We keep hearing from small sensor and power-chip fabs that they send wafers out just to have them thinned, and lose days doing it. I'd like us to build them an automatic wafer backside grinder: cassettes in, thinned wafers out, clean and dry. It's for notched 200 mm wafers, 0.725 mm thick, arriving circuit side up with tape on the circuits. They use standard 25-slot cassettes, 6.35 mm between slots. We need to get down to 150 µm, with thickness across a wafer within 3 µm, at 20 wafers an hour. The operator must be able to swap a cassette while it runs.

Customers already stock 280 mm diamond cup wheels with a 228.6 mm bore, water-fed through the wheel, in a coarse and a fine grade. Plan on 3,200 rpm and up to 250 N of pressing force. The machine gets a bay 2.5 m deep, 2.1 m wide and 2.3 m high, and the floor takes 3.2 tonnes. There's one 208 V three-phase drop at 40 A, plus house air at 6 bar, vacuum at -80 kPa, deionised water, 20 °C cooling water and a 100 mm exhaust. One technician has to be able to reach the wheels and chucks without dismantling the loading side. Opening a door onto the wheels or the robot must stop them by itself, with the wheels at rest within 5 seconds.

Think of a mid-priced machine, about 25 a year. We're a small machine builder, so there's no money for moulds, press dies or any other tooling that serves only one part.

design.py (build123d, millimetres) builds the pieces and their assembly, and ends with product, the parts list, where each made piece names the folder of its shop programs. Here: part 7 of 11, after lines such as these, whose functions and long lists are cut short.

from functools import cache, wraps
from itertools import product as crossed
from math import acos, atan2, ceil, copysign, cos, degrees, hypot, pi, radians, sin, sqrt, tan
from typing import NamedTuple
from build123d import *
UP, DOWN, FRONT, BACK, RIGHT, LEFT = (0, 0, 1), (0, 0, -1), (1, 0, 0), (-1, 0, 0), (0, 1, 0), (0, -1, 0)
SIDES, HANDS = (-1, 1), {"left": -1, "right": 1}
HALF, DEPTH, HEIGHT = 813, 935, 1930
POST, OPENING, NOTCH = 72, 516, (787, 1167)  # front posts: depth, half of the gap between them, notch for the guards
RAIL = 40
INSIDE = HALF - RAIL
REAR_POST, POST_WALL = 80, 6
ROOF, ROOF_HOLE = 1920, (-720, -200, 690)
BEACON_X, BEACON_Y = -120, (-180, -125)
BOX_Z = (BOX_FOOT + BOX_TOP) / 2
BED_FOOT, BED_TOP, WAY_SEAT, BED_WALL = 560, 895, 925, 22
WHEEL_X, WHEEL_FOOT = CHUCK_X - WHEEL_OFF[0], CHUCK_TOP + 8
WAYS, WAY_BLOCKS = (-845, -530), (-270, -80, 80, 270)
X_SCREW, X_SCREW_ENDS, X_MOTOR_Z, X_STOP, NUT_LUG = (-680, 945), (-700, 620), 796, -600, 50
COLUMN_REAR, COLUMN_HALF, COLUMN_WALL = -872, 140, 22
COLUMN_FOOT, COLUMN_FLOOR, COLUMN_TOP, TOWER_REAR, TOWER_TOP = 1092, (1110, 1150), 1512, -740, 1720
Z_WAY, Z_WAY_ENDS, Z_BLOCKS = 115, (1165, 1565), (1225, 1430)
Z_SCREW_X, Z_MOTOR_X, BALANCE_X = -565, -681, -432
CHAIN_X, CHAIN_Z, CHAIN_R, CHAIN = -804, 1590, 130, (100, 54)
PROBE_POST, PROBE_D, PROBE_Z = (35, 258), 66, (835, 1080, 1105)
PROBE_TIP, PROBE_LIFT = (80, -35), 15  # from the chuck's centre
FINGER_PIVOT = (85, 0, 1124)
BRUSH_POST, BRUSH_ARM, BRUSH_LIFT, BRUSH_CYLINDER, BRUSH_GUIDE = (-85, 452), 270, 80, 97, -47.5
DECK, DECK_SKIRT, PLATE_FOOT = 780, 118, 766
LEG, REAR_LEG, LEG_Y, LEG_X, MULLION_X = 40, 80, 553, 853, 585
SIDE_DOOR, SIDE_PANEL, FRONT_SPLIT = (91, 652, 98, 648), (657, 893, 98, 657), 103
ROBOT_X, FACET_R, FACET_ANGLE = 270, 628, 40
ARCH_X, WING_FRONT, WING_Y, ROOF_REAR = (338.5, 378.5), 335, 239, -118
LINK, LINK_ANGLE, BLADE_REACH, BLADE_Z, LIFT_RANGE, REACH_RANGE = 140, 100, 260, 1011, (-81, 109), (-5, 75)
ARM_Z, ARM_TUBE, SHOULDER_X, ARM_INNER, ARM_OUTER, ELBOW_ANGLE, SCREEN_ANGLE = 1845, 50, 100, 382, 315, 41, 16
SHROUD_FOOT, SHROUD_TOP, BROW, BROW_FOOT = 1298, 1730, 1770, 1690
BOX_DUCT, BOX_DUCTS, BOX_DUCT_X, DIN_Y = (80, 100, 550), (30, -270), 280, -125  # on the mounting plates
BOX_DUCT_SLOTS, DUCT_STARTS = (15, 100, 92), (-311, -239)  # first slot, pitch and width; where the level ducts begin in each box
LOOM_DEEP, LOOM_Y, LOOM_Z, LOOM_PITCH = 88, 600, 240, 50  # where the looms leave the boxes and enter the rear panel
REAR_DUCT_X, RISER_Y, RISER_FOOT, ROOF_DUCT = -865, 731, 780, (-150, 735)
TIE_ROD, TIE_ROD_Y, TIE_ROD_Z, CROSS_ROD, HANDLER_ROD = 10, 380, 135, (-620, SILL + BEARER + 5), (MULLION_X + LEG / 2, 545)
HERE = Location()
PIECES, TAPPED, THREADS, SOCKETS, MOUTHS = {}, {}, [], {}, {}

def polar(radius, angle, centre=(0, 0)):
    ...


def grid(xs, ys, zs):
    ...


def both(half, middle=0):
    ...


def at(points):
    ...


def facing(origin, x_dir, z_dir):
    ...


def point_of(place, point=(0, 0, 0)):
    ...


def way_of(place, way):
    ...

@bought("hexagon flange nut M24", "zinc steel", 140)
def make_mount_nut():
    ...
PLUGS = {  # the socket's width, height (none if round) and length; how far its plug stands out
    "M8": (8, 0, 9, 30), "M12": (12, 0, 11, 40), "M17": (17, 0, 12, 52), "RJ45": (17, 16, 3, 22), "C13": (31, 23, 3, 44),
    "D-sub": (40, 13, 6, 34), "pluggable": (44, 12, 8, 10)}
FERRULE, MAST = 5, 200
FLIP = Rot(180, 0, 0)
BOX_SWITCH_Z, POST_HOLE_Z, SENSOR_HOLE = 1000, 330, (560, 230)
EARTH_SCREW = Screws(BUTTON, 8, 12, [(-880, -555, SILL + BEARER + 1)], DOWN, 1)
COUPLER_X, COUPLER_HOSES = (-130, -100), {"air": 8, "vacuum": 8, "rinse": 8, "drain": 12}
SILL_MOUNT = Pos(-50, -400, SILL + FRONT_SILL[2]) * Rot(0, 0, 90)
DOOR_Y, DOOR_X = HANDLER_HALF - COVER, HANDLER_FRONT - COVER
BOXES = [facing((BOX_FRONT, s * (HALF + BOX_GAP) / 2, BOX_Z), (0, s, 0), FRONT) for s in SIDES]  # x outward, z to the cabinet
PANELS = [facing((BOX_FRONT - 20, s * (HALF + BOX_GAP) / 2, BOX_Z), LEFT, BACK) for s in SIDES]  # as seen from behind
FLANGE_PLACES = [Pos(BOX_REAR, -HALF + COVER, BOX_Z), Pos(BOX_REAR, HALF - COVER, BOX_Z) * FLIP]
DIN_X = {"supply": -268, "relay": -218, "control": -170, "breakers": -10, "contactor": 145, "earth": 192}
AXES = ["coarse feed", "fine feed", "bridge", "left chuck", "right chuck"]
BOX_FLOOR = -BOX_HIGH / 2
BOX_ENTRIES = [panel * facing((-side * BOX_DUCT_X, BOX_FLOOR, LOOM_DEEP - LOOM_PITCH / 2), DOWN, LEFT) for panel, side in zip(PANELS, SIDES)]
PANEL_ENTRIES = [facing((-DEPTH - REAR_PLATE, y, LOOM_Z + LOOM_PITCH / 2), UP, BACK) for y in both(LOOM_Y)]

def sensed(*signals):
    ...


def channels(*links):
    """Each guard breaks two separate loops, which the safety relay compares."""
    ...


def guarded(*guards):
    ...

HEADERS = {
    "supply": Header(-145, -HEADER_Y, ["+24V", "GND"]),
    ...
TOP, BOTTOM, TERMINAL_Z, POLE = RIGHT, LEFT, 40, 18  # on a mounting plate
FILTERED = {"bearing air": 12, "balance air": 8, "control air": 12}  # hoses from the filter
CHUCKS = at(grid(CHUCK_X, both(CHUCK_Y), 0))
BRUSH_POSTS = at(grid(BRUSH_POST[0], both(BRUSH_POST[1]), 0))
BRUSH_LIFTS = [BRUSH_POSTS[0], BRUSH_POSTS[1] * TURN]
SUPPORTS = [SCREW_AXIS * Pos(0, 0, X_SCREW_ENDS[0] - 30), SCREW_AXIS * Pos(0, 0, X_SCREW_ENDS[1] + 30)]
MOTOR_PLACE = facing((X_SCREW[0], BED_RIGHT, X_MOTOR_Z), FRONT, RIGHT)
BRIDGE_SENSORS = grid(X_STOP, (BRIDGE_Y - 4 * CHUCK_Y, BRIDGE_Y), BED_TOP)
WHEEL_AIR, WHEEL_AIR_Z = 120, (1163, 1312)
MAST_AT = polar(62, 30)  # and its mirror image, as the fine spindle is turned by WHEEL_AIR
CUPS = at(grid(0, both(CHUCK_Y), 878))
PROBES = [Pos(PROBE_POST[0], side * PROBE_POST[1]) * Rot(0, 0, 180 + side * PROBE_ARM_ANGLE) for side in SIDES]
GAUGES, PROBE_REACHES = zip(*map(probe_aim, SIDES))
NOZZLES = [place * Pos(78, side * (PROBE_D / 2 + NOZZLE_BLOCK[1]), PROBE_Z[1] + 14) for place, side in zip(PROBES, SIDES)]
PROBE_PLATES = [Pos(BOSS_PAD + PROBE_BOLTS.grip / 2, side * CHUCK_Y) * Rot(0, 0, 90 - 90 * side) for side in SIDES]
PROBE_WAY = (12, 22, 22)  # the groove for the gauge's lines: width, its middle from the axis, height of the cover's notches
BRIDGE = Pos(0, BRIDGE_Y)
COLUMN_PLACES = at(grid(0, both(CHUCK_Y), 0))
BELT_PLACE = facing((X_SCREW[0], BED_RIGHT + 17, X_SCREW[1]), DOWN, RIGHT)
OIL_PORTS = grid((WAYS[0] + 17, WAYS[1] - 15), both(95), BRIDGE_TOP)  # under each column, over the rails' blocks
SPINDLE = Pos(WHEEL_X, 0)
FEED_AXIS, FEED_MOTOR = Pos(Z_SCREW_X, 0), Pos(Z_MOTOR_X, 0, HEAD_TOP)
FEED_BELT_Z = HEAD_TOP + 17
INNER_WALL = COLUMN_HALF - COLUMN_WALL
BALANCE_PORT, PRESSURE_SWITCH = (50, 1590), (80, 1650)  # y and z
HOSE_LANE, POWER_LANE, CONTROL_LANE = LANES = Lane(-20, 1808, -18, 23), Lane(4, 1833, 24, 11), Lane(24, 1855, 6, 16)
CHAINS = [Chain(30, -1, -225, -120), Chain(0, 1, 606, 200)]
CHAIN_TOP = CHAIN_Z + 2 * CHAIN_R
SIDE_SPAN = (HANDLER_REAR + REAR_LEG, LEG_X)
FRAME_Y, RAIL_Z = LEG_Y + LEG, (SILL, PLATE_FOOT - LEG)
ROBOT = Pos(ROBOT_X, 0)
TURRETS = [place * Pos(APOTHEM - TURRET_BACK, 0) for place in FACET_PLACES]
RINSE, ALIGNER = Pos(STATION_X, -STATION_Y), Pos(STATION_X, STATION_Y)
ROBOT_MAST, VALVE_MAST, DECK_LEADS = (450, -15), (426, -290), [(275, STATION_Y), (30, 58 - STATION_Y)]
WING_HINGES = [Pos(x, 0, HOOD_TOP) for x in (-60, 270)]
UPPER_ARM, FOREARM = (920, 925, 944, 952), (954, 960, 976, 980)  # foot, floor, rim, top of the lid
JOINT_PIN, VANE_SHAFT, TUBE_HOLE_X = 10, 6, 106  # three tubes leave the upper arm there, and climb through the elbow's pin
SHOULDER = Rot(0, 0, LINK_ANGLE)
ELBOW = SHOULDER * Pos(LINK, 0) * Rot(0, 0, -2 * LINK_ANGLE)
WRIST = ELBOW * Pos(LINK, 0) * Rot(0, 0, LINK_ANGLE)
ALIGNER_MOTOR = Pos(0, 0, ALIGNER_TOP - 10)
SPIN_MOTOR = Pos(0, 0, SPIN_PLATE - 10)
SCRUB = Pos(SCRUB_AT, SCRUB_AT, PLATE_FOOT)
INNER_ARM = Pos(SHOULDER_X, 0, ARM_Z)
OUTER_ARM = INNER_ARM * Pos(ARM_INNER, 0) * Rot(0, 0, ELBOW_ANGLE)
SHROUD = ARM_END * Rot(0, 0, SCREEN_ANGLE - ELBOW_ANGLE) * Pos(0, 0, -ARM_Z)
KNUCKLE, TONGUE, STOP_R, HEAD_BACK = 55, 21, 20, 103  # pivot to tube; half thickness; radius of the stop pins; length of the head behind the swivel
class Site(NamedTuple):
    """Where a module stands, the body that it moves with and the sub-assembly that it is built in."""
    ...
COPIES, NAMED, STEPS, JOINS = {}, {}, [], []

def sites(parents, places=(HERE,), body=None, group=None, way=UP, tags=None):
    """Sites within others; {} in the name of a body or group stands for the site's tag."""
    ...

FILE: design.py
def inside(elbow):
    """A point in a hose elbow's bore."""
    _, spot, out, _, _ = SOCKETS["Hose elbow"]["hose"]
    return point_of(COPIES[elbow][0].location, Vector(spot) - Vector(out) * 3)


def one(label, body, k=0):
    """The name of a piece's copy on a body."""
    return [name for name, (copy, site) in COPIES.items() if copy.label == label and site.body == body][k]


# ---------------------------------------------------------------- harnesses

class Line(NamedTuple):
    """A kind of cable or hose, and its diameter."""
    kind: str
    d: float


def hose(colour, d):
    return Line(f"{colour} PU hose {d}x{ {2: 1.2, 3: 2, 4: 2.5, 6: 4, 8: 5.5, 10: 7, 12: 8}[d]}", d)


SPINDLE_CABLE, SERVO_CABLE = Line("4x2.5 screened chain cable", 10.1), Line("8x0.5 screened chain cable", 8.1)
COLUMN_CABLE, ROBOT_CABLE = Line("9x0.25 screened chain cable", 7.1), Line("8x0.25 screened robot cable", 6)
RACK_MAINS, UNIT_MAINS, SUPPLY_CABLE = Line("4x1.5 cable", 8), Line("3x1.0 cable", 6.3), Line("2x1.5 cable", 6.9)
CAN_CABLE, GAUGE_CABLE, NETWORK = Line("4x0.5 screened twisted-pair cable", 6.2), Line("6x0.08 screened twisted-pair blue cable", 4.4), Line("Cat6 flexible", 5.5)
PENDANT_CABLE, COIL_CABLE, CELL_CABLE = Line("8x0.34 robot cable", 6.8), Line("15x0.14 cable", 7.4), Line("4x0.14 screened white flex cable", 4.4)
FLEX_LEAD = Line("4x0.25 flex cable", 4.7)
LEADS = {cores: Line(f"{cores}x0.25 cable", d) for cores, d in ((2, 4.2), (3, 4.3), (4, 4.7), (6, 5.6), (8, 6.3), (10, 7))}
SPINDLE_HOSES = {"bearing air": hose("red", 8), "cooling": hose("green", 8), "return": hose("yellow", 8)}
AIR_TUBE, OIL_TUBE, VACUUM_TUBE, WATER_HOSE = hose("red", 4), hose("orange", 4), hose("blue", 4), hose("white", 8)
CORES = ["brown", "blue", "black", "white", "grey", "pink", "green", "yellow", "red", "violet", "orange", "turquoise",
         "white-green", "brown-green", "white-yellow"]
PHASES, SINGLE_PHASE, LOW_VOLTS = ["L1", "L2", "L3"], ["L1", "L2", "PE"], ["+24V", "GND"]
HARNESSES = []


def motor_nets(axis):
    """Phases and earth, a pair for the brake or thermistor, and a pair for the encoder."""
    return [net if net == "PE" else f"{axis} {net}" for net in ("U", "V", "W", "PE", "B+", "B-", "DSL+", "DSL-")]


def spots(place, *points):
    return [point_of(place, point) for point in points]


def listing(vector):
    return [round(v, 3) for v in vector]


class Station(NamedTuple):
    """An end or a hold of a harness: where the free length begins, and the way that it leaves."""
    key: str
    at: Vector
    way: Vector
    both_ways: bool = False

    def toward(self, point):
        return -self.way if self.both_ways and self.way.dot(point - self.at) < 0 else self.way


def fair(start, points, stop):
    """Curves that lead from one station through points to the next."""
    nodes = [start.at, *map(Vector, points), stop.at]
    ways = [start.toward(nodes[1]), *((c - a).normalized() for a, c in zip(nodes, nodes[2:])), -stop.toward(nodes[-2])]
    for a, b, u, v in zip(nodes, nodes[1:], ways, ways[1:]):
        handle = (b - a).length / (1.5 + 0.75 * (u + v).dot((b - a).normalized()))
        yield Edge.make_bezier(a, a + u * handle, b - v * handle, b)


class Harness:
    """Ends, holds, runs and what lies in them, in the product's frame."""

    def __init__(self, name, after=None):
        self.ends, self.holds, self.runs, self.wires, self.cables = {}, {}, [], [], []
        HARNESSES.append({"name": name, **({"after": after} if after else {}), **vars(self)})
        self.taken = {}

    def end(self, copy, name, **more):
        place, key = COPIES[copy][0].location, f"{copy} {name}"
        by, spot, out, row, pitch = SOCKETS[COPIES[copy][0].label][name]
        more |= {"body": COPIES[copy][1].body} if by == "open" else {"on": copy}
        more |= {"fitted_in_place": True} if by in ("ferrule", "screw") else {}  # drawn in singly, and then made off
        self.ends[key] = {"by": by, "at": point_of(place, spot), "out": way_of(place, out), **more,
                          **({"row": way_of(place, row)} if row else {}), **({"pitch": pitch} if pitch else {})}
        stands = PLUGS[by.split()[0]][3] if by.split()[0] in PLUGS else FERRULE * (by == "ferrule")
        return Station(key, Vector(point_of(place, Vector(spot) + Vector(out) * stands)), Vector(way_of(place, out)))

    def header(self, name):
        place, (x, y, _) = COPIES["Interface board-1"][0].location, HEADERS[name]
        self.ends[name] = {"board": "Interface board-1", "ref": f"J{list(HEADERS).index(name) + 1}", "out": way_of(place, UP),
                           "keyed": "coding pins", "fitted_in_place": True}
        return Station(name, Vector(point_of(place, (x, y, HEADER_TOP))), Vector(way_of(place, UP)))

    def hold(self, key, spot, along, place=HERE, **how):
        spot, along = Vector(point_of(place, spot)), Vector(way_of(place, along)).normalized()
        self.holds[key] = {"at": listing(spot), "along": listing(along), **how}
        return Station(key, spot, along, True)

    def run(self, start, *via, **more):
        """A free length through points to the last of via, which is returned."""
        curves = list(fair(start, via[:-1], via[-1]))
        points = [listing(curve @ (k / 4)) for curve in curves for k in range(4)][1:]
        self.runs.append({"via": [start.key, ceil(sum(curve.length for curve in curves)), *points, via[-1].key], **more})
        return via[-1]

    def lay(self, start, *via, duct=None, **more):
        """A length that is bent by hand at each corner."""
        self.runs.append({"via": [start.key, 0, *map(listing, via[:-1]), via[-1].key], **({"in": duct} if duct else {"dressed": True}), **more})
        return via[-1]

    def tied(self, key, bar, points, along):
        """A row of ties on a bar, and the bundle between them."""
        ties = [self.hold(f"{key} {k}", point, along, tie=bar) for k, point in enumerate(points, 1)]
        for a, b in zip(ties, ties[1:]):
            self.run(a, b, cover="ties")
        return ties

    def pin(self, end, net):
        """The next free pin; on the board, the next free one of that net."""
        used = self.taken.setdefault(end.key, [])
        nets = HEADERS[end.key].nets if end.key in HEADERS else [net] * (len(used) + 1)
        used.append(next(k for k, other in enumerate(nets, 1) if other == net and k not in used))
        return str(used[-1])

    def cable(self, line, a, b, nets=(), amps=0.1, count=1, pins=None):
        """Its cores take the next free pins at both ends, unless those at the first are given."""
        cores = [[net, str(pins[k]) if pins else self.pin(a, net), self.pin(b, net), *(("green-yellow", 0) if net == "PE" else (colour, amps if k < 3 else 0.1))]
                 for k, (net, colour) in enumerate(zip(nets, CORES[:len(nets)], strict=True))]
        self.cables += count * [{**line._asdict(), "from": a.key, "to": b.key, **({"cores": cores} if cores else {})}]

    def wire(self, size, colour, a, b, nets, amps):
        self.wires += [[net, f"{a.key}.{self.pin(a, net)}", f"{b.key}.{self.pin(b, net)}", f"{size} mm2 {'green-yellow' if net == 'PE' else colour}",
                        amps * (net != "PE")] for net in nets]

    def link(self, line, a, *via, **cores):
        """A cable or hose that runs by itself from end to end."""
        self.cable(line, a, self.run(a, *via), **cores)


# ---------------------------------------------------------------- wiring of the boxes

HEADER_TOP = 21  # where the wires leave a plug, above the board's underside
REAR_DUCT, *PLATE_DUCTS = (f"Duct 80x100x550-{n}" for n in range(1, 8))  # the upright one of each box; then each box's upper and lower one


def into_duct(box, end, lane, depth=None):
    """Corners on a mounting plate, from a terminal into a lane of the nearer duct. depth: to which a header's wires rise first."""
    x, y, z = point_of(PANELS[box].inverse(), end.at)
    row = BOX_DUCTS[y < DIN_Y] + lane
    first, pitch, slot = BOX_DUCT_SLOTS
    if abs((x - DUCT_STARTS[box] - first) % pitch - pitch / 2) < (pitch - slot) / 2:  # steps aside from a finger of the duct
        x, y = x + 12, y if depth else y + copysign(20, row - y)
        depth = depth or z
    return [(x, y, depth), (x, row, depth)] if depth else [(x, row, z)]


def out_of_box(h, box, end, clamp, lane, depth=None):
    """Lays a cable from its terminal through the ducts to the clamp in the box's floor."""
    corners, x = into_duct(box, end, lane, depth), -SIDES[box] * (BOX_DUCT_X + lane)
    _, y, z = corners[-1]
    h.lay(end, *spots(PANELS[box], *corners, (x, y, z), (x, BOX_FLOOR + 120, z)), clamp.at + Vector(UP) * 30, clamp, duct=PLATE_DUCTS[box])
    return end


def swing_loop(h, box, small=False):
    """The loop that lets a box swing, from its floor to the rear panel. Returns the clamps at both."""
    side, bore, less = SIDES[box], (both(LOOM_PITCH / 2)[small], 0, -2), 60 * small
    above, below = (h.hold(f"{key} {box + 1}", bore, UP, places[box], by=f"Cable entry-{box + n}")
                    for key, places, n in (("box", BOX_ENTRIES, 3), ("panel", PANEL_ENTRIES, 1)))
    h.run(above, (less - 1110, side * 690, 600), (less - 1130, side * 630, 310 + less), below, cover="spiral" if small or box else "conduit 28")
    return above, below


def power_box_wiring():
    h = Harness("Power box", after="Conduit hub-1")
    mains = h.end("Conduit hub-1", "mains")
    line, earth = h.end("Isolator-1", "line"), h.end("Earth terminal-1", "line")
    h.wire(10, "black", mains, h.lay(mains, *spots(PANELS[0], (352, 400, 102), (145, 350, TERMINAL_Z)), line, cover="sleeve"), PHASES, 33)
    h.wire(10, "black", mains, h.lay(mains, *spots(PANELS[0], (352, 385, 102), (220, 330, TERMINAL_Z), (220, 100, TERMINAL_Z),
                                                  (DIN_X["earth"], -40, TERMINAL_Z)), earth), ["PE"], 0)
    for start, stop, size, nets, amps, lane in (
            (("Isolator-1", "load"), ("Contactor-1", "line"), 10, PHASES, 30, None),
            (("Isolator-1", "tap"), ("Control breaker-1", "line"), 10, PHASES[:2], 3, 20),
            (("Contactor-1", "load"), ("Drive breakers-1", "line"), 10, PHASES, 30, 10),
            (("Drive breakers-1", "coarse"), ("Inverter-1", "mains"), 2.5, [*PHASES, "PE"], 11, 0),
            (("Drive breakers-1", "fine"), ("Inverter-2", "mains"), 2.5, [*PHASES, "PE"], 11, None),
            (("Control breaker-1", "supply"), ("Power supply-1", "mains"), 1.5, SINGLE_PHASE, 1.5, 15),
            (("Power supply-1", "relay"), ("Safety relay-1", "supply"), 1.5, LOW_VOLTS, 0.5, -20),
            (("Power supply-1", "fan"), ("Control breaker-1", "fuse line"), 1.5, LOW_VOLTS, 0.2, -30),
            (("Safety relay-1", "coarse stop"), ("Inverter-1", "stop"), 0.5, ["COARSE_RUN", "GND"], 0.02, None),
            (("Safety relay-1", "fine stop"), ("Inverter-2", "stop"), 0.5, ["FINE_RUN", "GND"], 0.02, 28),
            (("Safety relay-1", "coil"), ("Contactor-1", "coil"), 1.5, ["COIL", "GND"], 0.3, 0)):
        a, b = h.end(*start), h.end(*stop)
        corners = [] if lane is None else into_duct(0, a, lane) + into_duct(0, b, lane)
        duct = PLATE_DUCTS[2 + (a.at.Z < BOX_Z + DIN_Y)] if abs(a.at.Y - b.at.Y) > 250 else None
        h.wire(size, "blue" if "GND" in nets else "black", a, h.lay(a, *spots(PANELS[0], *corners), b, duct=duct), nets, amps)
    fuse, fan = h.end("Control breaker-1", "fuse load"), h.end("Filter fan-1", "lead")
    h.lay(fuse, *spots(PANELS[0], *into_duct(0, fuse, -20), (-68, -290, 80), (-68, -350, 80)), fan.at + fan.way * 30, fan)
    h.cable(LEADS[2], fuse, fan, ["+24V_FAN", "GND"], 0.2)
    h.link(NETWORK, h.end("Inverter-2", "bus out"), h.end("Inverter-1", "bus in"))


def control_box_wiring():
    h = Harness("Control box", after="Filter fan-2")
    header, logic = h.header("servos"), h.end("Servo amplifier-1", "logic")
    below, above = into_duct(1, header, 30, 88), into_duct(1, logic, -22)
    h.lay(header, *spots(PANELS[1], *below, *((22 - BOX_DUCT_X, y, z) for _, y, z in (below[-1], above[-1])), *above), logic, duct=PLATE_DUCTS[4])
    h.cable(CAN_CABLE, header, logic, HEADERS["servos"].nets, 1.4)
    h.link(LEADS[2], h.header("fan"), *spots(PANELS[1], (100, -230, 120)), h.end("Filter fan-2", "lead"), nets=HEADERS["fan"].nets, amps=0.2)

    h = Harness("Box link", after="Control box-1")
    clamps, ties = [], []
    for box, side in enumerate(SIDES):
        above, below = swing_loop(h, box, small=True)
        clamps.append(above)
        ties.append(h.run(below, (REAR_DUCT_X + 5, side * 510, 285), rear_duct_end(h, side, 0, 275), cover="ties"))
    h.lay(*ties, duct=REAR_DUCT)
    for line, a, b, lanes, depth, nets, amps in (
            (RACK_MAINS, h.end("Drive breakers-1", "servos"), h.end("Servo amplifier-1", "mains"), (-10, 0), None, [*PHASES, "PE"], 6),
            (SUPPLY_CABLE, h.end("Power supply-1", "board"), h.header("supply"), (-20, 20), 55, LOW_VOLTS, 5),
            (LEADS[10], h.end("Safety relay-1", "loops"), h.header("safety"), (10, 10), 55, HEADERS["safety"].nets, 0.1),
            (NETWORK, h.end("Inverter-2", "bus in"), h.end("Servo amplifier-1", "bus out"), (0, -10), None, (), 0)):
        h.cable(line, out_of_box(h, 0, a, clamps[0], lanes[0]), out_of_box(h, 1, b, clamps[1], lanes[1], depth), nets, amps)


# ---------------------------------------------------------------- cables and hoses of the cabinet

RISER_X, TOP_DUCT_X, SIDE_TIES = 1.5 * RAIL - DEPTH, RAIL / 2 - DEPTH, (-660, -510, -360)
JACKET_END = (72, 0, 1682)  # on top of the monitor, where the buttons' cable is stripped
HEADS_AT = [(n, BRIDGE * place, -side, grit) for n, (place, side, grit) in enumerate(zip(COLUMN_PLACES, SIDES, ("coarse", "fine")), 1)]


def rear_duct_end(h, side, off, z):
    return h.hold(f"rear duct {side:+}", (REAR_DUCT_X + off, side * 265, z), RIGHT)


def to_columns(h, lane, start, *points):
    """Up the riser and through both chains. Returns the holds at the riser's top and in the columns' brackets."""
    foot, head = (h.hold(f"riser {z}", (RISER_X, RISER_Y + lane.riser, z), UP) for z in (790, 1690))
    first, last = (h.hold(f"top duct {y}", (TOP_DUCT_X, y, lane.top), LEFT) for y in (505, 215))
    h.lay(h.run(start, *points, foot, cover="ties"), head, duct="Duct 76x40x450-1")
    h.run(head, (RISER_X - 5, 650, lane.top - 18), first, cover="ties")
    h.lay(first, last, duct="Duct 40x80x300-1")
    x, brackets = CHAIN_X + lane.chain, []
    for n, chain in enumerate(CHAINS, 1):
        fixed = h.hold(f"hanger {n}", (x, chain.fixed - 2 * chain.side, CHAIN_TOP), (0, chain.side, 0), by=f"Chain grommet-{n + 2}")
        moving = h.hold(f"bracket {n}", (x, chain.start - 2 * chain.side, CHAIN_Z), (0, chain.side, 0), by=f"Chain grommet-{n}")
        turn = ((x + TOP_DUCT_X) / 2, 195 - (x - TOP_DUCT_X) / 2, (lane.top + CHAIN_TOP) / 2)
        h.run(last, turn if chain.side > 0 else (TOP_DUCT_X, 120, lane.top), fixed, **({} if lane is POWER_LANE else {"cover": "ties"}))
        length = abs(chain.start + chain.fixed - 2 * chain.bend) + pi * CHAIN_R + 4
        h.runs.append({"via": [fixed.key, round(length), moving.key], "chain": True})
        brackets.append(moving)
    return head, brackets


def power_cables():
    h = Harness("Power cables", after="Control box-1")
    clamp, entry = swing_loop(h, 0)
    left, right = (rear_duct_end(h, side, -20, 245) for side in SIDES)
    h.lay(h.run(entry, (-858, -520, 245), left, cover="ties"), right, duct=REAR_DUCT)
    _, brackets = to_columns(h, POWER_LANE, right, (-895, 480, 265), (-870, 680, 430))
    for (n, column, s, grit), bracket in zip(HEADS_AT, brackets):
        mount = h.hold(f"{grit} tower", (-520, s * (COLUMN_HALF + 15), 1690), (1, 0, 1), column, tie=f"Tie mount-{2 * n + 1}")
        h.run(bracket, *spots(column, (-765, s * 135, CHAIN_Z), (-690, s * 160, CHAIN_Z), (-600, s * 155, 1620)), mount)
        stator = h.end(f"Wheel stator-{n}", "motor")
        cap = h.hold(f"{grit} cap", stator.at + stator.way * 30, UP, by=f"Wheel spindle cap-{n}")
        h.run(h.run(mount, *spots(column, (-390, s * 105, 1735)), cap, cover="grey conduit 12"), stator)
        h.cable(SPINDLE_CABLE, out_of_box(h, 0, h.end(f"Inverter-{n}", "motor"), clamp, 12 * n - 12), stator, motor_nets(grit)[:4], 11)
    first, tie = h.tied("rod", "Side tie rod-1", grid((-690, -560), -TIE_ROD_Y - 10, TIE_ROD_Z - 4), FRONT)
    h.run(entry, (-850, -520, 225), (-790, -430, 165), first)
    for unit, breaker, lane in (("computer", "Control breaker-1", -10), ("robot", "Drive breakers-1", -22)):
        plug = h.run(tie, h.end("Handler coupler-1", f"{unit} in", after="Handler coupler-1"))
        h.cable(UNIT_MAINS, out_of_box(h, 0, h.end(breaker, unit), clamp, lane), plug, SINGLE_PHASE, 2)
    dump = h.run(entry, (-885, -560, 330), (-905, -420, 540), (-912, 0, 615), (-898, 270, 640), h.end("Air filter-1", "dump"))
    h.cable(UNIT_MAINS, out_of_box(h, 0, h.end("Safety relay-1", "dump"), clamp, 28), dump, [*channels("AIR_ON"), "GND"], 0.2)
    x, y, z = EARTH_SCREW.seats[0]
    h.ends["frame"] = {"on": "Rear sill-1", "by": "ring M8", "at": [x, y, z - EARTH_SCREW.grip], "out": LEFT, "row": UP}
    ring_end = h.run(entry, Station("frame", Vector(x, y - 18, z + 2), Vector(LEFT)))
    h.wire(10, "black", out_of_box(h, 0, h.end("Earth terminal-1", "frame"), clamp, 20), ring_end, ["PE"], 0)


def probe_line(h, side, start, what, off):
    """From the floor up the ladder's bar and through the probe's post to the gauge head; off: across the post's bore."""
    n, (_, out, notch) = (side > 0) + 1, PROBE_WAY
    low, high = h.tied(f"ladder {n}", f"Ladder bar-{n}", grid(-36 + 3 * off, side * (112 - 1.6 * off), (400, 720)), UP)
    h.run(start, (-170, side * 300, 235 + 4 * off), (-50, side * 170, 280 + 4 * off), low)
    foot, top, y = PROBE_Z[0] + 4, PROBE_Z[1] - 4, side * off
    within = spots(PROBES[n - 1], (-30, side * 44, foot - 27 - off), (-42, side * 20 + y, foot - 18 - off), (-39, y + side * 3, foot + 2), (-out - 2, y, foot + notch),
                   (-out, y, foot + 90), (-out, y, top - 90), (-out - 2, y, top - notch), (-44, y, top),
                   (-66, -side * 40, top + 14 + off), (-20, -side * 100, top + 38 + off))
    head = h.end(f"Gauge head-{n}", f"{list(HANDS)[n - 1]} {what}")
    pad = h.hold(f"outrigger {n}", (25, side * 222.5, 810 - off), FRONT, by="tape", on=f"Probe outrigger-{n}")
    return high, h.run(h.run(high, (-19, side * 135, 775 - off), (-10, side * 195, 804 - off), pad), *within, head)


def door_loop(h, side, start, header, nets):
    """Four switches in series in each of the two channels, wired inside the rear posts"""
    n, x, wall = (side > 0) + 1, TOP_DUCT_X, INSIDE - REAR_POST
    switches = [h.end(copy, "lead") for copy in (f"Door switch-{n}", f"Box switch-{n}", f"Door switch-{n + 2}", f"Door switch-{n + 4}")]
    points = [(-895, side * 640, 290), (x, side * (wall - 8), POST_HOLE_Z - 2), (x, side * (wall + 10), POST_HOLE_Z + 4),
              (x, side * (wall + 22), POST_HOLE_Z + 40)]
    for switch in switches:
        if switch is not switches[-1]:
            start = h.run(start, *points, h.hold(f"{switch.key} branch", (x + 6, side * (wall + 18), switch.at.Z - 60), UP), cover="sleeve")
        h.run(start, (x + 6, side * (wall + 24), switch.at.Z - 30), switch, cover="sleeve")
        points = []
    for a, b, pair in zip([header, *switches], [*switches, header], (nets[:2], *(channels(f"DOOR_{n}{k}") for k in (1, 2, 3)), nets[2:])):
        h.wire(0.34, "orange", a, b, pair, 0.05)


def control_cables():
    h = Harness("Control cables")
    clamp, entry = swing_loop(h, 1)
    lanes = {"column 1": (-20, 78), "column 2": (-10, 78), "limits": (-30, 45), "brushes": (-22, 55), "probes": (-10, 55), "beacons": (-10, 45),
             "screen": (16, 66), "valves": (10, 78), "oiler": (20, 45), "doors": (10, 45), "guards": (-2, 55)}
    board = {name: out_of_box(h, 1, h.header(name), clamp, *lane) for name, lane in lanes.items()}
    axes = {axis: out_of_box(h, 1, h.end("Servo amplifier-1", axis, keyed="coding pins"), clamp, 20 - 10 * k) for k, axis in enumerate(AXES)}

    def signals(name, line, end, amps=0.1):
        """A cable from the next free pins of a header."""
        first = len(h.taken.get(name, []))
        h.cable(line, board[name], end, HEADERS[name].nets[first:first + int(line.kind.split("x")[0])], amps)

    # behind and under the bed
    corner = h.run(entry, h.hold("corner", (-840, 500, 235), LEFT), cover="ties")
    left, right = (rear_duct_end(h, side, 15, 225) for side in SIDES)
    h.lay(h.run(corner, right, cover="ties"), left, duct=REAR_DUCT)
    h.cable(SERVO_CABLE, axes["bridge"], h.run(entry, (-820, 650, 290), (-720, 660, 440), (-685, 540, 580), h.end("Bridge motor-1", "motor")),
            motor_nets("bridge"), 3.5)
    signals("valves", CAN_CABLE, h.run(entry, (-880, 575, 330), (-890, 525, 555), h.end("Cabinet valves-1", "bus")), 1.4)
    signals("oiler", LEADS[2], h.run(left, (-855, -320, 290), (-880, -250, 460), h.end("Lubricator-1", "lead")), 0.3)
    for n, (hand, side) in enumerate(HANDS.items(), 1):
        rear, middle, front = h.tied(f"{hand} rod", f"Side tie rod-{n}", grid(SIDE_TIES, side * (TIE_ROD_Y + 6), TIE_ROD_Z + 12.5), FRONT)
        h.run(*((corner, (-810, 410, 190)) if side > 0 else (left, (-810, -365, 205))), rear, cover="ties")
        junction = h.run(front, h.end(f"Junction box-{n}", hand))
        h.cable(SERVO_CABLE, axes[f"{hand} chuck"], junction, motor_nets(f"{hand} chuck"), 3)
        signals("brushes", LEADS[6], h.run(front, (-150, side * 335, 260), (-40, side * 305, 450), (-30, side * 335, 650), (-33, side * 385, 685),
                                           h.end(f"Brush terminals-{n}", "cable")))
        signals("probes", GAUGE_CABLE, probe_line(h, side, front, "lead", -2.5)[1])
        x, y, _ = BRIDGE_SENSORS[n - 1]
        signals("limits", LEADS[3], h.run(rear, (-595, side * 420, 180), (-580, side * 475, 290), (x, side * 440, 450), (x, y, 700),
                                          h.end(f"Limit sensor-{n}", "lead")))
        (y, z), inside = SENSOR_HOLE, 14 - POST
        into_post = [(-430, side * 470, 150), (-300, side * 503, 180), (-135, side * 510, 220), (-85, side * (y - 3), z),
                     (inside, side * (y + 2), z + 2), (-35, side * (y + 30), z + 60)]
        round_notch = grid(-45, side * (HALF - 30), (NOTCH[0] - 30, NOTCH[1] - 20)) + [(-45, side * (HALF - 65), NOTCH[1] + 20)]
        sensor = h.end(f"Door sensor-{n}", "lead")
        h.cable(LEADS[4], board["guards"], h.run(middle, *into_post, *round_notch, sensor.at + Vector(-19, side * 25, 0), sensor), guarded(n - 1), 0.1)
        door_loop(h, side, entry if side > 0 else left, board["doors"], guarded(n + 2))
        if side < 0:
            bus = h.run(middle, h.end("Handler coupler-1", "bus in"))
        else:
            docked = h.end("Door sensor-3", "lead")
            h.run(middle, *(Vector(point) + Vector(0, 0, -3) for point in into_post), docked.at + Vector(-19, 0, -25), docked)
    h.cable(LEADS[4], board["guards"], docked, guarded(2), 0.1)
    h.cable(NETWORK, out_of_box(h, 1, h.end("Servo amplifier-1", "bus in", keyed="colour"), clamp, 10), bus)

    # columns
    head, brackets = to_columns(h, CONTROL_LANE, entry, (-845, 680, 280), (-862, 755, 450))
    for (n, column, s, grit), bracket in zip(HEADS_AT, brackets):
        drop = h.run(bracket, h.hold(f"{grit} drop", (-790, s * 95, 1525), DOWN, column))
        signals(f"column {n}", COLUMN_CABLE, h.run(drop, *spots(column, (-835, s * 95, 1470), (-858, s * 100, 1420)), h.end(f"Column terminals-{n}", "cable")))
        motor = h.run(drop, *spots(column, (-735, s * 45, 1450)), h.end(f"Feed motor-{n}", "motor"))
        h.cable(SERVO_CABLE, axes[f"{grit} feed"], motor, motor_nets(f"{grit} feed"), 2.6)

    # under the roof, and through the arm to the screen
    x, y, z = *ROOF_DUCT, ROOF - 15
    for n, ends, along in ((1, grid((-755, -245), y, z), FRONT), (2, grid(x, (645, 135), z), LEFT)):
        first, last = (h.hold(f"roof {n}{k}", spot, along) for k, spot in zip("ab", ends))
        head = h.lay(h.run(head, first, cover="ties"), last, duct=f"Duct 30x30x520-{n}")
    for colour, beacon_y in zip(("Amber", "Green"), BEACON_Y):
        signals("beacons", LEADS[2], h.run(head, (BEACON_X - 5, beacon_y + 40, z - 25), h.end(f"{colour} beacon-1", "lead")))
    root = h.run(head, h.hold("arm root", (-14, 0, ARM_Z), FRONT, by="Arm gland-1"))
    gland = h.hold("swivel", (0, 0, SHROUD_TOP - 2), DOWN, SHROUD, by="Arm gland-2")
    h.run(root, *spots(INNER_ARM, (0, 0, 0), (KNUCKLE, 0, 0), (ARM_INNER / 2, 0, -12), (ARM_INNER - KNUCKLE, 0, 0), (ARM_INNER - 20, 0, 0)),
          *spots(OUTER_ARM, (20, 0, 0), (KNUCKLE, 0, 0), (ARM_OUTER - 50, 0, 0), (ARM_OUTER - 10, 0, -14), (ARM_OUTER, 0, -55)), gland)
    port = out_of_box(h, 1, h.end("Servo amplifier-1", "screen", keyed="colour"), clamp, 22)
    h.cable(NETWORK, port, h.run(gland, *spots(SHROUD, (-35, 0, 1600)), h.end("Monitor-1", "screen", fitted_in_place=True)))
    h.ends["jacket"] = {"by": "strip", "on": "Monitor-1", "at": point_of(SHROUD, JACKET_END), "along": way_of(SHROUD, FRONT)}
    jacket = h.run(gland, Station("jacket", Vector(point_of(SHROUD, JACKET_END)), Vector(way_of(SHROUD, FRONT)), True))
    signals("screen", PENDANT_CABLE, jacket, 1.6)
    plus, minus, *stop, start, running = nets = HEADERS["screen"].nets
    for copy, name, colours, amps in (("Monitor-1", "supply", {plus: "red", minus: "blue"}, 1.5),
                                      ("Power lamp-1", "contacts", {plus: "red", minus: "blue"}, 0.05),
                                      ("Machine lamp-1", "contacts", {running: "white", minus: "blue"}, 0.05),
                                      ("Start button-1", "contacts", {plus: "red", start: "green"}, 0.05),
                                      ("Emergency button-1", "contacts", dict.fromkeys(stop, "orange"), 0.05)):
        end = h.run(jacket, *(spots(SHROUD, (98, -30, 1695), (60, -60, 1700), (5, -68, 1650)) if name == "supply" else ()), h.end(copy, name))
        h.wires += [[net, f"jacket.{nets.index(net) + 1}", f"{end.key}.{h.pin(end, net)}", f"0.34 mm2 {colour}", amps] for net, colour in colours.items()]


def station_leads(n, hand, side):
    h = Harness(f"{hand.capitalize()} chuck lead", after="@bed")
    inner = h.end(f"Junction box-{n}", list(HANDS)[2 - n])
    h.link(SERVO_CABLE, h.end(f"Chuck stator-{n}", "motor"), inner, nets=motor_nets(f"{hand} chuck"), amps=3)
    h = Harness(f"{hand.capitalize()} brush leads", after="@bed")
    strip, tag = h.end(f"Brush terminals-{n}", "sensors"), hand[0].upper()
    lift = h.run(strip, (-28, side * 360, 550), (-32, side * 315, 590), (-48, side * 312, 660), h.end(f"Brush cylinder-{n}", "sensors"))
    pad = h.hold("post", (-22, side * (OPENING - 3), 470), DOWN, by="tape", on=f"{hand.capitalize()} post-1")
    h.run(strip, (-27, side * 465, 528), pad)
    swing = h.run(pad, (-18, side * 512, 370), (-45, side * 492, 315), h.end(f"Rotary actuator-{n}", "sensors"))  # a loop that rolls with the lift
    for end, signals, pins in ((lift, ("UP", "DOWN"), (1, 2, 3, 4)), (swing, ("PARKED", "OVER"), (1, 2, 5, 6))):
        h.cable(FLEX_LEAD, strip, end, sensed(*(f"{signal}_{tag}" for signal in signals)), pins=pins)
    h = Harness(f"{hand.capitalize()} brush filter tube", after="@bed")
    h.link(AIR_TUBE, h.end(f"Brush filter-{n}", "out"), h.end(f"Rotary actuator-{n}", "shaft"))
    h = Harness(f"{hand.capitalize()} brush air", after=f"Brush motor-{n}")
    h.link(hose("red", 3), h.end(f"Brush arm-{n}", "air"), *spots(BRUSH_POSTS[n - 1], (-70, 6, 963)), h.end(f"Brush motor-{n}", "air"))


def column_lines(n, column, s, grit):
    """Sensor leads, balance air and oil inside a column; s: toward the other column."""
    h = Harness(f"{grit.capitalize()} column lines", after=f"Pressure switch-{n}")
    strip, nets = h.end(f"Column terminals-{n}", "sensors"), HEADERS[f"column {n}"].nets
    for copy, line, pins, points in ((f"Limit sensor-{2 * n + 1}", LEADS[3], (1, 2, 3), [(-680, 30 + s * 60, 1270)]),
                                     (f"Limit sensor-{2 * n + 2}", LEADS[3], (1, 2, 4), [(-715, 45 + s * 50, 1385), (-640, 85, 1365)]),
                                     (f"Pressure switch-{n}", LEADS[3], (1, 2, 5), [(-735, s * 108, 1460), (-754, s * 108, 1560)])):
        h.link(line, strip, *spots(column, *points), h.end(copy, "lead"), nets=[nets[pin - 1] for pin in pins], pins=pins)
    pad = h.run(strip, h.hold("wall", (-705, s * (INNER_WALL - 3), 1368), FRONT, column, by="tape", on=f"Column-{n}"))
    cell = h.run(pad, *spots(column, (-668, s * 85, 1350), (-700, s * 38, 1310)), h.end(f"Load cell-{n}", "lead"))
    h.cable(CELL_CABLE, strip, cell, nets[5:9], pins=(6, 7, 8, 9))
    regulator = f"Balance regulator-{n}"
    h.link(hose("red", 6), h.end(regulator, "out"), *spots(column, (-640, 10 - s * 45, 1490), (-570, 48, 1580), (-515, *BALANCE_PORT)),
           h.end(f"Balance cylinder-{n}", "air"))
    h.link(AIR_TUBE, h.end(regulator, "switch"), *spots(column, (-752, 0, 1500), (-756, s * 65, 1550)), h.end(f"Pressure switch-{n}", "air"))
    outlets = sorted((h.end(f"Oil manifold-{n}", f"outlet {k}") for k in range(1, 6)), key=lambda end: end.at.X)
    h.link(OIL_TUBE, outlets[2], *spots(column, (-725, -s * 75, 1385)), h.end(f"Feed nut-{n}", "oil"))
    for k, (x, y, _) in enumerate(OIL_PORTS):
        far = y * s > 0
        outlet = outlets[4 - far if k > 1 else far]
        hole = Vector(point_of(column, (x, y, COLUMN_FLOOR[1] + 35)))
        crown = (outlet.at + hole) / 2 + Vector(0, 0, 45 + 25 * far)
        h.link(OIL_TUBE, outlet, crown, hole, hole - Vector(0, 0, 40), h.end("Bridge-1", f"oil {4 * n - 3 + k}"))


def fluid_box_lines():
    h = Harness("Fluid box lines", after="Lubricator-1")
    for medium, d in {"house air": 12, **FILTERED}.items():
        h.link(hose("red", d), h.end("Service manifold-1", medium), h.end("Air filter-1", medium))
    valves = "Cabinet valves-1"
    h.link(COIL_CABLE, h.end(valves, "coils"), (-1015, 450, 528), (-1045, 330, 570), (-1035, 245, 600), h.end("Process valves-1", "coils"),
           nets=["GND", *(f"VALVE_{k}" for k in range(1, 12)), "+24V_VALVES", "VACUUM_L", "VACUUM_R"])
    h.link(LEADS[3], h.end(valves, "flow", keyed="length"), (-985, 383, 603), h.end("Flow switch-1", "lead"), nets=["+24V_VALVES", "GND", "FLOW"])
    h.link(LEADS[3], h.end(valves, "pressure", keyed="length"), (-977, 360, 782), h.end("Air filter-1", "pressure"), nets=["+24V_VALVES", "GND", "PRESSURE"])


def station_hoses(n, hand, side):
    """From the back of the manifold along the floor to a chuck, its probe and its brush lift."""
    h, (x, z) = Harness(f"{hand.capitalize()} station hoses", after="@rear panel"), CROSS_ROD
    ties = h.tied("rod", f"Side tie rod-{n}", grid(SIDE_TIES[side < 0:], side * (TIE_ROD_Y - 20), TIE_ROD_Z + 3), FRONT)
    start, front = ties[0], ties[-1]
    if side < 0:
        start, *_, last = h.tied("cross rod", "Cross tie rod-1", grid(x - 22, (150, 20, -110, -240), z), LEFT)
        h.run(last, ties[0], cover="ties")
        for (name, d), source, colour in zip(COUPLER_HOSES.items(), ("control air", "vacuum", "rinse", "drain"), ("red", "blue", "white", "grey")):
            h.cable(hose(colour, d), h.run(start, (-720, 260, 275), h.end("Service manifold-1", f"handler {source}", after="Service manifold-1")),
                    h.run(last, (-560, -390, z + 25), h.end("Handler coupler-1", f"{name} in")))
    else:
        for medium, colour in (("control air", "red"), ("vacuum", "blue")):
            inlet = h.end("Cabinet valves-1", medium)
            h.link(hose(colour, 8), h.end("Service manifold-1", f"valves {medium}"), inlet.at + Vector(36, -110, -125), inlet)
        h.link(hose("red", 10), h.end("Service manifold-1", "receiver bearing air"), (-700, 440, 320), (-610, 520, 280), h.end("Air receiver-1", "air"))
    crossing = [(-720, 260, 275)] * (side < 0)

    def supply(line, outlet, end):
        h.cable(line, h.run(start, *crossing, h.end("Service manifold-1", f"{hand} {outlet}")), end)

    for k, (medium, line) in enumerate(SPINDLE_HOSES.items()):
        elbow = h.end(f"Hose elbow-{3 * n - 2 + k}", "hose")
        supply(line, medium, h.run(front, (elbow.at.X - 20, side * max(abs(elbow.at.Y), 135), 315), elbow))
    supply(hose("black", 8), "chuck", h.run(front, h.end(f"Union case-{n}", "hose")))
    ladder, gauge = probe_line(h, side, front, "air", 2.5)
    nozzle = h.end(f"Hose elbow-{12 + n}", "hose")
    supply(WATER_HOSE, "nozzle", h.run(ladder, (-5, side * 125, 790), (48, side * 190, 830), (52, side * 215, 930), nozzle))
    valves = h.run(start, *crossing, (-850, 440 + 16 * side, 370), (-912, 470 + 45 * side, 560), (-895, 485 + 30 * side, 680),
                   h.end("Cabinet valves-1", hand), cover="ties")
    h.cable(hose("blue", 4), valves, gauge)
    seal = h.end(f"Chamber seal-{n}", "air")
    way = [(-310, 310, 250), (-300, 321, 480)] if side > 0 else [(-310, -290, 215), (-355, -150, 345), (-345, -90, 490)]
    h.cable(AIR_TUBE, valves, h.run(front, *way, seal))
    h.cable(AIR_TUBE, valves, h.run(front, (-110, side * 290, 300), (-72, side * 284, 560), h.end(f"Brush cylinder-{n}", "air")), count=3)
    h.cable(AIR_TUBE, valves, h.run(front, (-220, side * 350, 185), (-85, side * 355, 220), (-55, side * 410, 275), h.end(f"Rotary actuator-{n}", "air"),
                                    cover="ties"), count=2)
    h.cable(AIR_TUBE, valves, h.run(front, (-210, side * 340, 172), (-60, side * 340, 180), (-45, side * 338, 235), h.end(f"Brush filter-{n}", "in")))


def column_hoses():
    h = Harness("Column hoses", after="@rear panel")
    gather = h.hold("bed leg", (-795, 540, 490), RIGHT)
    _, brackets = to_columns(h, HOSE_LANE, gather, (-805, 675, 500), (-860, 716, 600))
    oiler = h.run(gather, (-800, 150, 538), (-830, -120, 538), h.end("Lubricator-1", "oil"))
    for (n, column, s, grit), bracket in zip(HEADS_AT, brackets):
        def supply(line, outlet, end):
            h.cable(line, h.run(gather, h.end("Service manifold-1", f"{grit} {outlet}")), end)

        leg = CHAINS[n - 1].leg
        supply(hose("yellow", 8), "balance air", h.run(bracket, *spots(column, (-835, leg + s * 45, 1535)), h.end(f"Balance regulator-{n}", "in")))
        h.cable(OIL_TUBE, oiler, h.run(bracket, *spots(column, (-815, s * 62, 1500), (-800, 0, 1320), (-745 - s * 75, -s * 70, 1215)),
                                       h.end(f"Oil manifold-{n}", "in")))
        mount = h.hold(f"{grit} tower", (-600, s * (COLUMN_HALF + 16), 1690), (1, 0, 1), column, tie=f"Tie mount-{2 * n}")
        h.run(bracket, *spots(column, (-795, s * 140, 1600), (-710, s * 162, 1620)), mount, cover="ties")
        mast = h.hold(f"{grit} mast", (WHEEL_X + MAST_AT[0], s * (MAST_AT[1] - 14), 1695), DOWN, column, tie=f"Hose mast-{n}")
        h.run(mount, *spots(column, (-400, s * 110, 1825)), mast, cover="ties")
        supply(WATER_HOSE, "wheel", h.run(mast, h.end(f"Union case-{n + 2}", "hose")))
        for (medium, line), elbow, point in zip(SPINDLE_HOSES.items(), (6 + n, 7 + 2 * n, 8 + 2 * n),
                                                ((-325, s * 98, 1500), (-200, -25, 1490), (-210, 25, 1560))):
            supply(line, medium, h.run(mast, *spots(column, point), h.end(f"Hose elbow-{elbow}", "hose")))

# ---------------------------------------------------------------- cables and hoses of the handler

def umbilical():
    h, (x, z) = Harness("Umbilical", after="Swing pin-2"), HANDLER_ROD
    sill = h.hold("sill", (0, 0, 20), FRONT, Pos(SILL_MOUNT.position), tie="Tie mount-1")
    first, *_, last = h.tied("rod", "Cross tie rod-2", [(x + 8, -440, z - 17), *grid(x + 5, (-290, -140, 10), z - 9)], RIGHT)
    h.run(sill, (160, -205, 300), (350, -370, 390), (490, -535, 465), first, cover="grey spiral")
    for name, line, tie, points, end, nets in (
            ("air", hose("red", 8), first, [(540, -350, 490), (330, -345, 340)], h.end("Handler valves-1", "air"), ()),
            ("vacuum", hose("blue", 8), first, [(545, -340, 480), (360, -335, 330)], h.end("Handler valves-1", "vacuum"), ()),
            ("rinse", WATER_HOSE, first, [(540, -360, 535), (300, -365, 575), (165, -345, 630)], h.end("Rinse lance-1", "water"), ()),
            ("drain", hose("grey", 12), first, [(540, -375, 535), (360, -470, 630)], h.end("Bowl floor-1", "drain", after="Bowl floor-1"), ()),
            ("robot", UNIT_MAINS, first, [], h.end("Robot controller-1", "mains"), SINGLE_PHASE),
            ("computer", UNIT_MAINS, last, [], h.end("Computer-1", "mains"), SINGLE_PHASE),
            ("bus", NETWORK, last, [], h.end("Computer-1", "bus"), ())):
        h.cable(line, h.run(sill, h.end("Handler coupler-1", f"{name} out")), h.run(tie, *points, end), nets, 2)


def handler_lines():
    h, (x, z) = Harness("Handler lines", after="@robot"), HANDLER_ROD
    ties = h.tied("rod", "Cross tie rod-2", grid(x - 7, (-270, -120, 30), z + 11) + grid(x - 6, (180, 330), z + 9), RIGHT)
    tubes, inputs = h.end("Handler valves-1", "lines"), h.end("Handler valves-1", "sensors")
    rise = h.hold("rise", (VALVE_MAST[0] - 15, VALVE_MAST[1], 260), UP, tie="Hose mast-4")
    for end in (tubes, inputs):
        h.run(end, rise, cover="ties")
    h.run(rise, (490, -350, 470), ties[0], cover="ties")
    rinse = h.run(rise, (405, -335, 530), h.hold("rinse", (335, -395, 640), (-1, -1, 0)), cover="ties")
    mast = h.hold("mast", (ROBOT_MAST[0] - 8, ROBOT_MAST[1], 275), DOWN, tie="Hose mast-3")
    small = h.end("Handler valves-1", "robot")
    h.run(small, (385, -205, 230), (415, -110, 390), mast, cover="ties")
    aligner = h.run(ties[-1], (480, 440, 580), (300, 453, 670), *grid(DECK_LEADS[0][0] - 5, DECK_LEADS[0][1], (PLATE_FOOT - 20, DECK + 10)),
                    h.end("Spin motor-2", "vacuum"))

    def actuator(copy, name, start, *points, ports=2):
        h.cable(AIR_TUBE, tubes, h.run(start, *points, h.end(copy, "air")), count=ports)
        h.cable(LEADS[4], inputs, h.run(start, *points, h.end(copy, "sensors")), [*LOW_VOLTS, f"{name} A", f"{name} B"])

    for k, tie in enumerate((rise, ties[0], ties[2], ties[-1]), 1):
        actuator(f"Rotary actuator-{k + 2}", f"turret {k}", tie)
    actuator("Spin lift body-1", "spin lift", rinse, (300, -520, 660), (190, -565, 635))
    rail = h.hold("rail", (SIDE_SPAN[0] - LEG / 2, -290, RAIL_Z[1] - 6), LEFT, by="tape", on="Handler cross rail-3")
    h.run(rise, (370, -265, 420), (240, -225, 520), (105, -215, 655), rail, cover="ties")
    actuator("Lid lift body-1", "lid", rail, (50, -350, 714), (32, -388, 735), (*DECK_LEADS[1], PLATE_FOOT))
    actuator("Scrub actuator-1", "scrub", rise, (330, -300, 520), ports=4)
    h.cable(VACUUM_TUBE, tubes, h.run(rise, (380, -400, 510), h.end("Spin motor-1", "vacuum")))
    h.cable(VACUUM_TUBE, tubes, aligner)
    robot = h.run(mast, *robot_loop(-4), (ROBOT_X, -3, 470), (ROBOT_X, -3, 620), h.end("Robot reach motor-1", "air", after="Robot reach motor-1"))
    h.cable(hose("red", 3), small, robot, count=2)
    h.cable(hose("blue", 3), small, robot)


def handler_cables():
    x, z = HANDLER_ROD
    deck = [(DECK_LEADS[0][0] + 2, DECK_LEADS[0][1] + y, z) for y in (6, -6) for z in (PLATE_FOOT - 20, DECK + 10)]
    for axis, motor, points in (("lift", "Robot lift motor-1", [(480, -240, 410), (250, -130, 310)]),
                                ("turn", "Robot turn motor-1", robot_loop(12, 20)),
                                ("reach", "Robot reach motor-1", [*robot_loop(4), (ROBOT_X, 3, 470), (ROBOT_X, 3, 620)]),
                                ("spin", "Spin motor-1", [(520, -310, 450), (400, -400, 580)]),
                                ("aligner", "Spin motor-2", [(490, 455, 575), (305, 460, 660), *deck[:2]])):
        h = Harness(f"{axis.capitalize()} motor lead", after="@robot")
        start = plug = h.end("Robot controller-1", axis, keyed="coding", fitted_in_place=True)
        if axis in ("turn", "reach"):
            spot = Vector(*ROBOT_MAST, 275) + Vector(polar(8, 60 if axis == "turn" else 115))
            start = h.run(plug, (520, -130, 420 + 12 * (axis == "turn")), h.hold("mast", spot, DOWN, tie="Hose mast-3"))
        elif axis == "aligner":
            first, _, start = h.tied("rod", "Cross tie rod-2", grid(x - 9, (0, 150, 300), z - 3), RIGHT)
            h.run(plug, first)
        h.cable(ROBOT_CABLE, plug, h.run(start, *points, h.end(motor, "motor")), motor_nets(axis), 1.5)
    h = Harness("Computer cables", after="@robot")
    h.link(CELL_CABLE, h.end("Computer-1", "edge"), (540, 410, 430), (320, 435, 590), *deck[2:], (285, 520, 900), h.end("Edge sensor-1", "lead"),
           nets=[*LOW_VOLTS, "EDGE+", "EDGE-"])
    h.link(NETWORK, h.end("Computer-1", "robot"), (660, 190, 375), (665, -90, 355), h.end("Robot controller-1", "bus"))
    h.link(CAN_CABLE, h.end("Computer-1", "valves"), (540, 270, 390), (495, 20, 290), (420, -110, 260), h.end("Handler valves-1", "bus"),
           nets=[*LOW_VOLTS, "CANH", "CANL"], amps=0.8)


def robot_loop(y, off=0):
    """The U under the robot that gives the lift its travel."""
    return [((ROBOT_X + off + ROBOT_MAST[0]) / 2, y - 8, 150 + off), (ROBOT_X + off, y, 270)]


def arm_tubes():
    h = Harness("Arm tubes", after="Forearm belt-1")
    hub, foot = h.end("Robot reach hub-1", "air", after="Upper arm-1"), UPPER_ARM[0]
    pin = h.hold("elbow", (LINK, 0, foot + 50), UP, ROBOT * SHOULDER, by="Elbow pin-1")
    h.run(hub, *spots(ROBOT * SHOULDER, (45, 0, 941), (85, 0, 939), (TUBE_HOLE_X, 0, foot + 2), ((TUBE_HOLE_X + LINK) / 2, 0, foot - 18),
                      (LINK, 0, foot - 2), (LINK, 0, foot + 15)), pin)
    flipper = h.run(pin, *spots(ROBOT * ELBOW, (3, 0, 1005), (LINK / 2, 0, 1072)), h.end("Vane actuator-1", "air"), cover="spiral")
    h.cable(hose("red", 2), hub, flipper, count=2)
    h.cable(hose("blue", 2), hub, flipper)


def wiring():
    for n, (hand, side) in enumerate(HANDS.items(), 1):
        station_leads(n, hand, side)
        station_hoses(n, hand, side)
    for head in HEADS_AT:
        column_lines(*head)
    for harness in (fluid_box_lines, column_hoses, power_box_wiring, control_box_wiring, power_cables, control_cables,
                    handler_lines, handler_cables, arm_tubes, umbilical):
        harness()
    return HARNESSES


if __name__ == "__main__":
    hands, stations = list(HANDS), ["turret 1", "turret 2", "turret 3", "turret 4"]
    floor = [Site(HERE, "frame", None)]
    frame = sites(floor, group="cabinet frame")
    bed = sites(floor, group="bed")
    chuck_spindles = sites(bed, CHUCKS, group="{} chuck spindle", way=DOWN, tags=hands)
    chuck_shafts = sites(chuck_spindles, body="{} chuck")
    brush_lifts = sites(bed, BRUSH_LIFTS, group="{} brush lift", way=DOWN, tags=hands)
    brush_sleeves = sites(brush_lifts, group="{} brush sleeve")
    brush_slides = sites(brush_lifts, body="{} brush slide")
    brush_drives = sites(brush_slides, group="{} brush drive", way=DOWN)
    tub = sites(floor, group="tub", way=[(0, 0, 155), (-50, 0, 0), (0, 0, 400)])
    chucks = sites(floor, CHUCKS, body="{} chuck", tags=hands)
    brush_arms = sites(floor, BRUSH_POSTS, body="{} brush arm", tags=hands)
    brush_heads = sites(brush_arms, group="{} brush arm")
    brushes = sites(brush_heads, [Pos(-BRUSH_ARM, 0)], body="{} brush")
    ladder = sites(floor, [Pos(-60, 0)], group="ladder", way=FRONT)
    aprons = [sites(floor, group=f"{hand} apron", way=[(4, 0, 0), (0, -32 * s, 0), (200, 0, 0)])[0] for hand, s in HANDS.items()]
    cups = [site._replace(place=place) for site, place in zip(aprons, CUPS)]
    ways = sites(floor, at(grid(WAYS, 0, WAY_SEAT)))
    bridge = sites(floor, [BRIDGE], body="bridge")
    bridge_unit = sites(floor, group="bridge")
    saddle = sites(bridge_unit, [BRIDGE], body="bridge")
    supports = sites(bridge_unit, [SUPPORTS[0] * Rot(0, 180, 0), SUPPORTS[1]])
    bridge_motor = sites(bed, [MOTOR_PLACE], group="bridge motor")
    screw_pulley = sites(floor, [BELT_PLACE], body="bridge screw")
    bridge_belt = sites(floor, [BELT_PLACE], group="bridge belt")
    motor_pulley = sites(floor, [BELT_PLACE * Pos(X_SCREW[1] - X_MOTOR_Z, 0)], body="bridge motor")
    heads = sites(bridge, COLUMN_PLACES, tags=["coarse", "fine"])
    columns = sites(heads, group="{} column", way=[(0, 0, 100), (-40, 0, 0), (0, 0, 900)])
    z_ways = [site for y in both(Z_WAY) for site in sites(columns, [Pos(0, y)])]
    sliding = sites(columns, body="{} slide")
    slides = sites(sliding, group="{} slide", way=FRONT)
    spindle_tops = sites(slides, [SPINDLE], group="{} spindle", way=DOWN)
    spindles = spindle_tops[:1] + sites(spindle_tops[1:], [Rot(0, 0, WHEEL_AIR)])  # their air ports face each other
    wheel_shafts = sites(spindle_tops, body="{} wheel")
    guards = sites(heads, [SPINDLE])
    noses = sites(slides, [SPINDLE])
    cartridges = noses[:1] + sites(noses[1:], [Rot(0, 0, WHEEL_AIR)])
    wheels = sites(noses, body="{} wheel")
    feed_motors = sites(columns, [FEED_MOTOR], group="{} feed motor")
    feed_screws = sites(columns, [FEED_AXIS], body="{} feed screw")
    feed_belts = sites(columns, [Pos(Z_MOTOR_X, 0, FEED_BELT_Z)], group="{} feed belt")
    feed_pinions = sites(columns, [Pos(Z_MOTOR_X, 0, FEED_BELT_Z)], body="{} feed motor")
    probe_units = sites(floor, [HERE, HERE], group="{} probe", way=FRONT, tags=hands)
    probe_plates, outriggers, probes, gauges, nozzles = (
        [site._replace(place=place) for site, place in zip(probe_units, places)]
        for places in (PROBE_PLATES, at(grid(PROBE_POST[0], both(PROBE_POST[1]), 0)), PROBES, GAUGES, NOZZLES))
    fingers = sites(gauges, [Pos(*FINGER_PIVOT) * Rot(0, -PROBE_LIFT, 0)], body="{} finger")
    nozzle_units = sites(nozzles, group="{} nozzle", way=DOWN)
    cover = sites(floor, group="upper cover")
    rear = sites(floor, group="rear panel", way=BACK)
    box_units = sites(floor, [HERE, HERE], body="{} box", group="{} box", way=BACK, tags=hands)
    hung_boxes = sites(floor, [HERE, HERE], body="{} box", tags=hands)
    boxes, panels, flanges = ([site._replace(place=place) for site, place in zip(box_units, places)] for places in (BOXES, PANELS, FLANGE_PLACES))

    handler = sites(floor, body="handler", group="handler", way=FRONT)
    docked = sites(floor, body="handler")
    corner_panels = sites(handler, [facing((sum(SIDE_PANEL[:2]) / 2, s * DOOR_Y, sum(SIDE_PANEL[2:]) / 2), FRONT, (0, s, 0)) for s in SIDES])
    top_plate = sites(handler, group="top plate")
    turret_drives = sites(top_plate, TURRETS, tags=stations)
    turrets = sites(handler, TURRETS, body="{}", tags=stations)
    platforms = sites(turrets, group="{} platform")
    robot = sites(handler, [ROBOT], group="robot")
    carriage = sites(robot, body="robot carriage")
    robot_column = sites(robot, body="robot column")
    shoulder = sites(robot_column, group="robot shoulder")
    upper_arm, forearm = sites(robot, [SHOULDER], body="upper arm"), sites(robot, [ELBOW], body="forearm")
    wrist, blade = sites(robot, [WRIST], body="wrist"), sites(robot, [WRIST], body="blade")
    end_effector = sites(blade, group="end effector")
    elbow_pulley = sites(forearm, [Pos(0, 0, UPPER_ARM[1] + 1)], group="elbow pulley")
    wrist_pulley = sites(wrist, [Pos(0, 0, FOREARM[1] + 1)], group="wrist pulley")
    races = [Pos(0, 0, 5) * FLIP, Pos(0, 0, 20)]
    rinse, aligner = sites(handler, [RINSE]), sites(handler, [ALIGNER])
    aligner_unit = sites(aligner, group="pre-aligner")
    aligner_chuck = sites(aligner_unit, [ALIGNER_MOTOR], body="aligner chuck")
    spin_drive = sites(rinse, [SPIN_MOTOR], body="spin slide", group="spin drive", way=[(0, 0, -210), (120, 0, 0), (0, -400, 0)])
    quill = sites(spin_drive, [SPIN_MOTOR.inverse()], group="spin quill")
    bowl = sites(rinse, group="rinse bowl")
    scrubber = sites(rinse, [SCRUB], body="scrub arm")
    scrub_head = sites(scrubber, group="scrub head")
    hood = sites(handler, group="hood", way=[(0, 0, 60), (45, 0, 0), (0, 0, 500)])
    wings = sites(handler, [HERE, HERE], body="{} operator door", group="{} operator door", tags=hands)
    wing_hinges = [Site(place * Pos(0, s * WING_Y) * Rot(0, 0, 90 - 90 * s), "handler", handler[0].group, hand)
                   for hand, s in HANDS.items() for place in WING_HINGES]
    arm_root = sites(floor, [INNER_ARM], group="arm bracket", way=FRONT)
    inner_arm = sites(floor, [INNER_ARM], body="inner arm", group="inner arm", way=FRONT)
    outer_arm = sites(floor, [OUTER_ARM], body="outer arm", group="outer arm", way=FRONT)
    screen = sites(floor, [SHROUD], body="screen")
    shroud = sites(screen, group="shroud", way=[(0, 0, -60), (900, 0, 0)])
    monitor = sites(screen, group="monitor", way=FRONT)
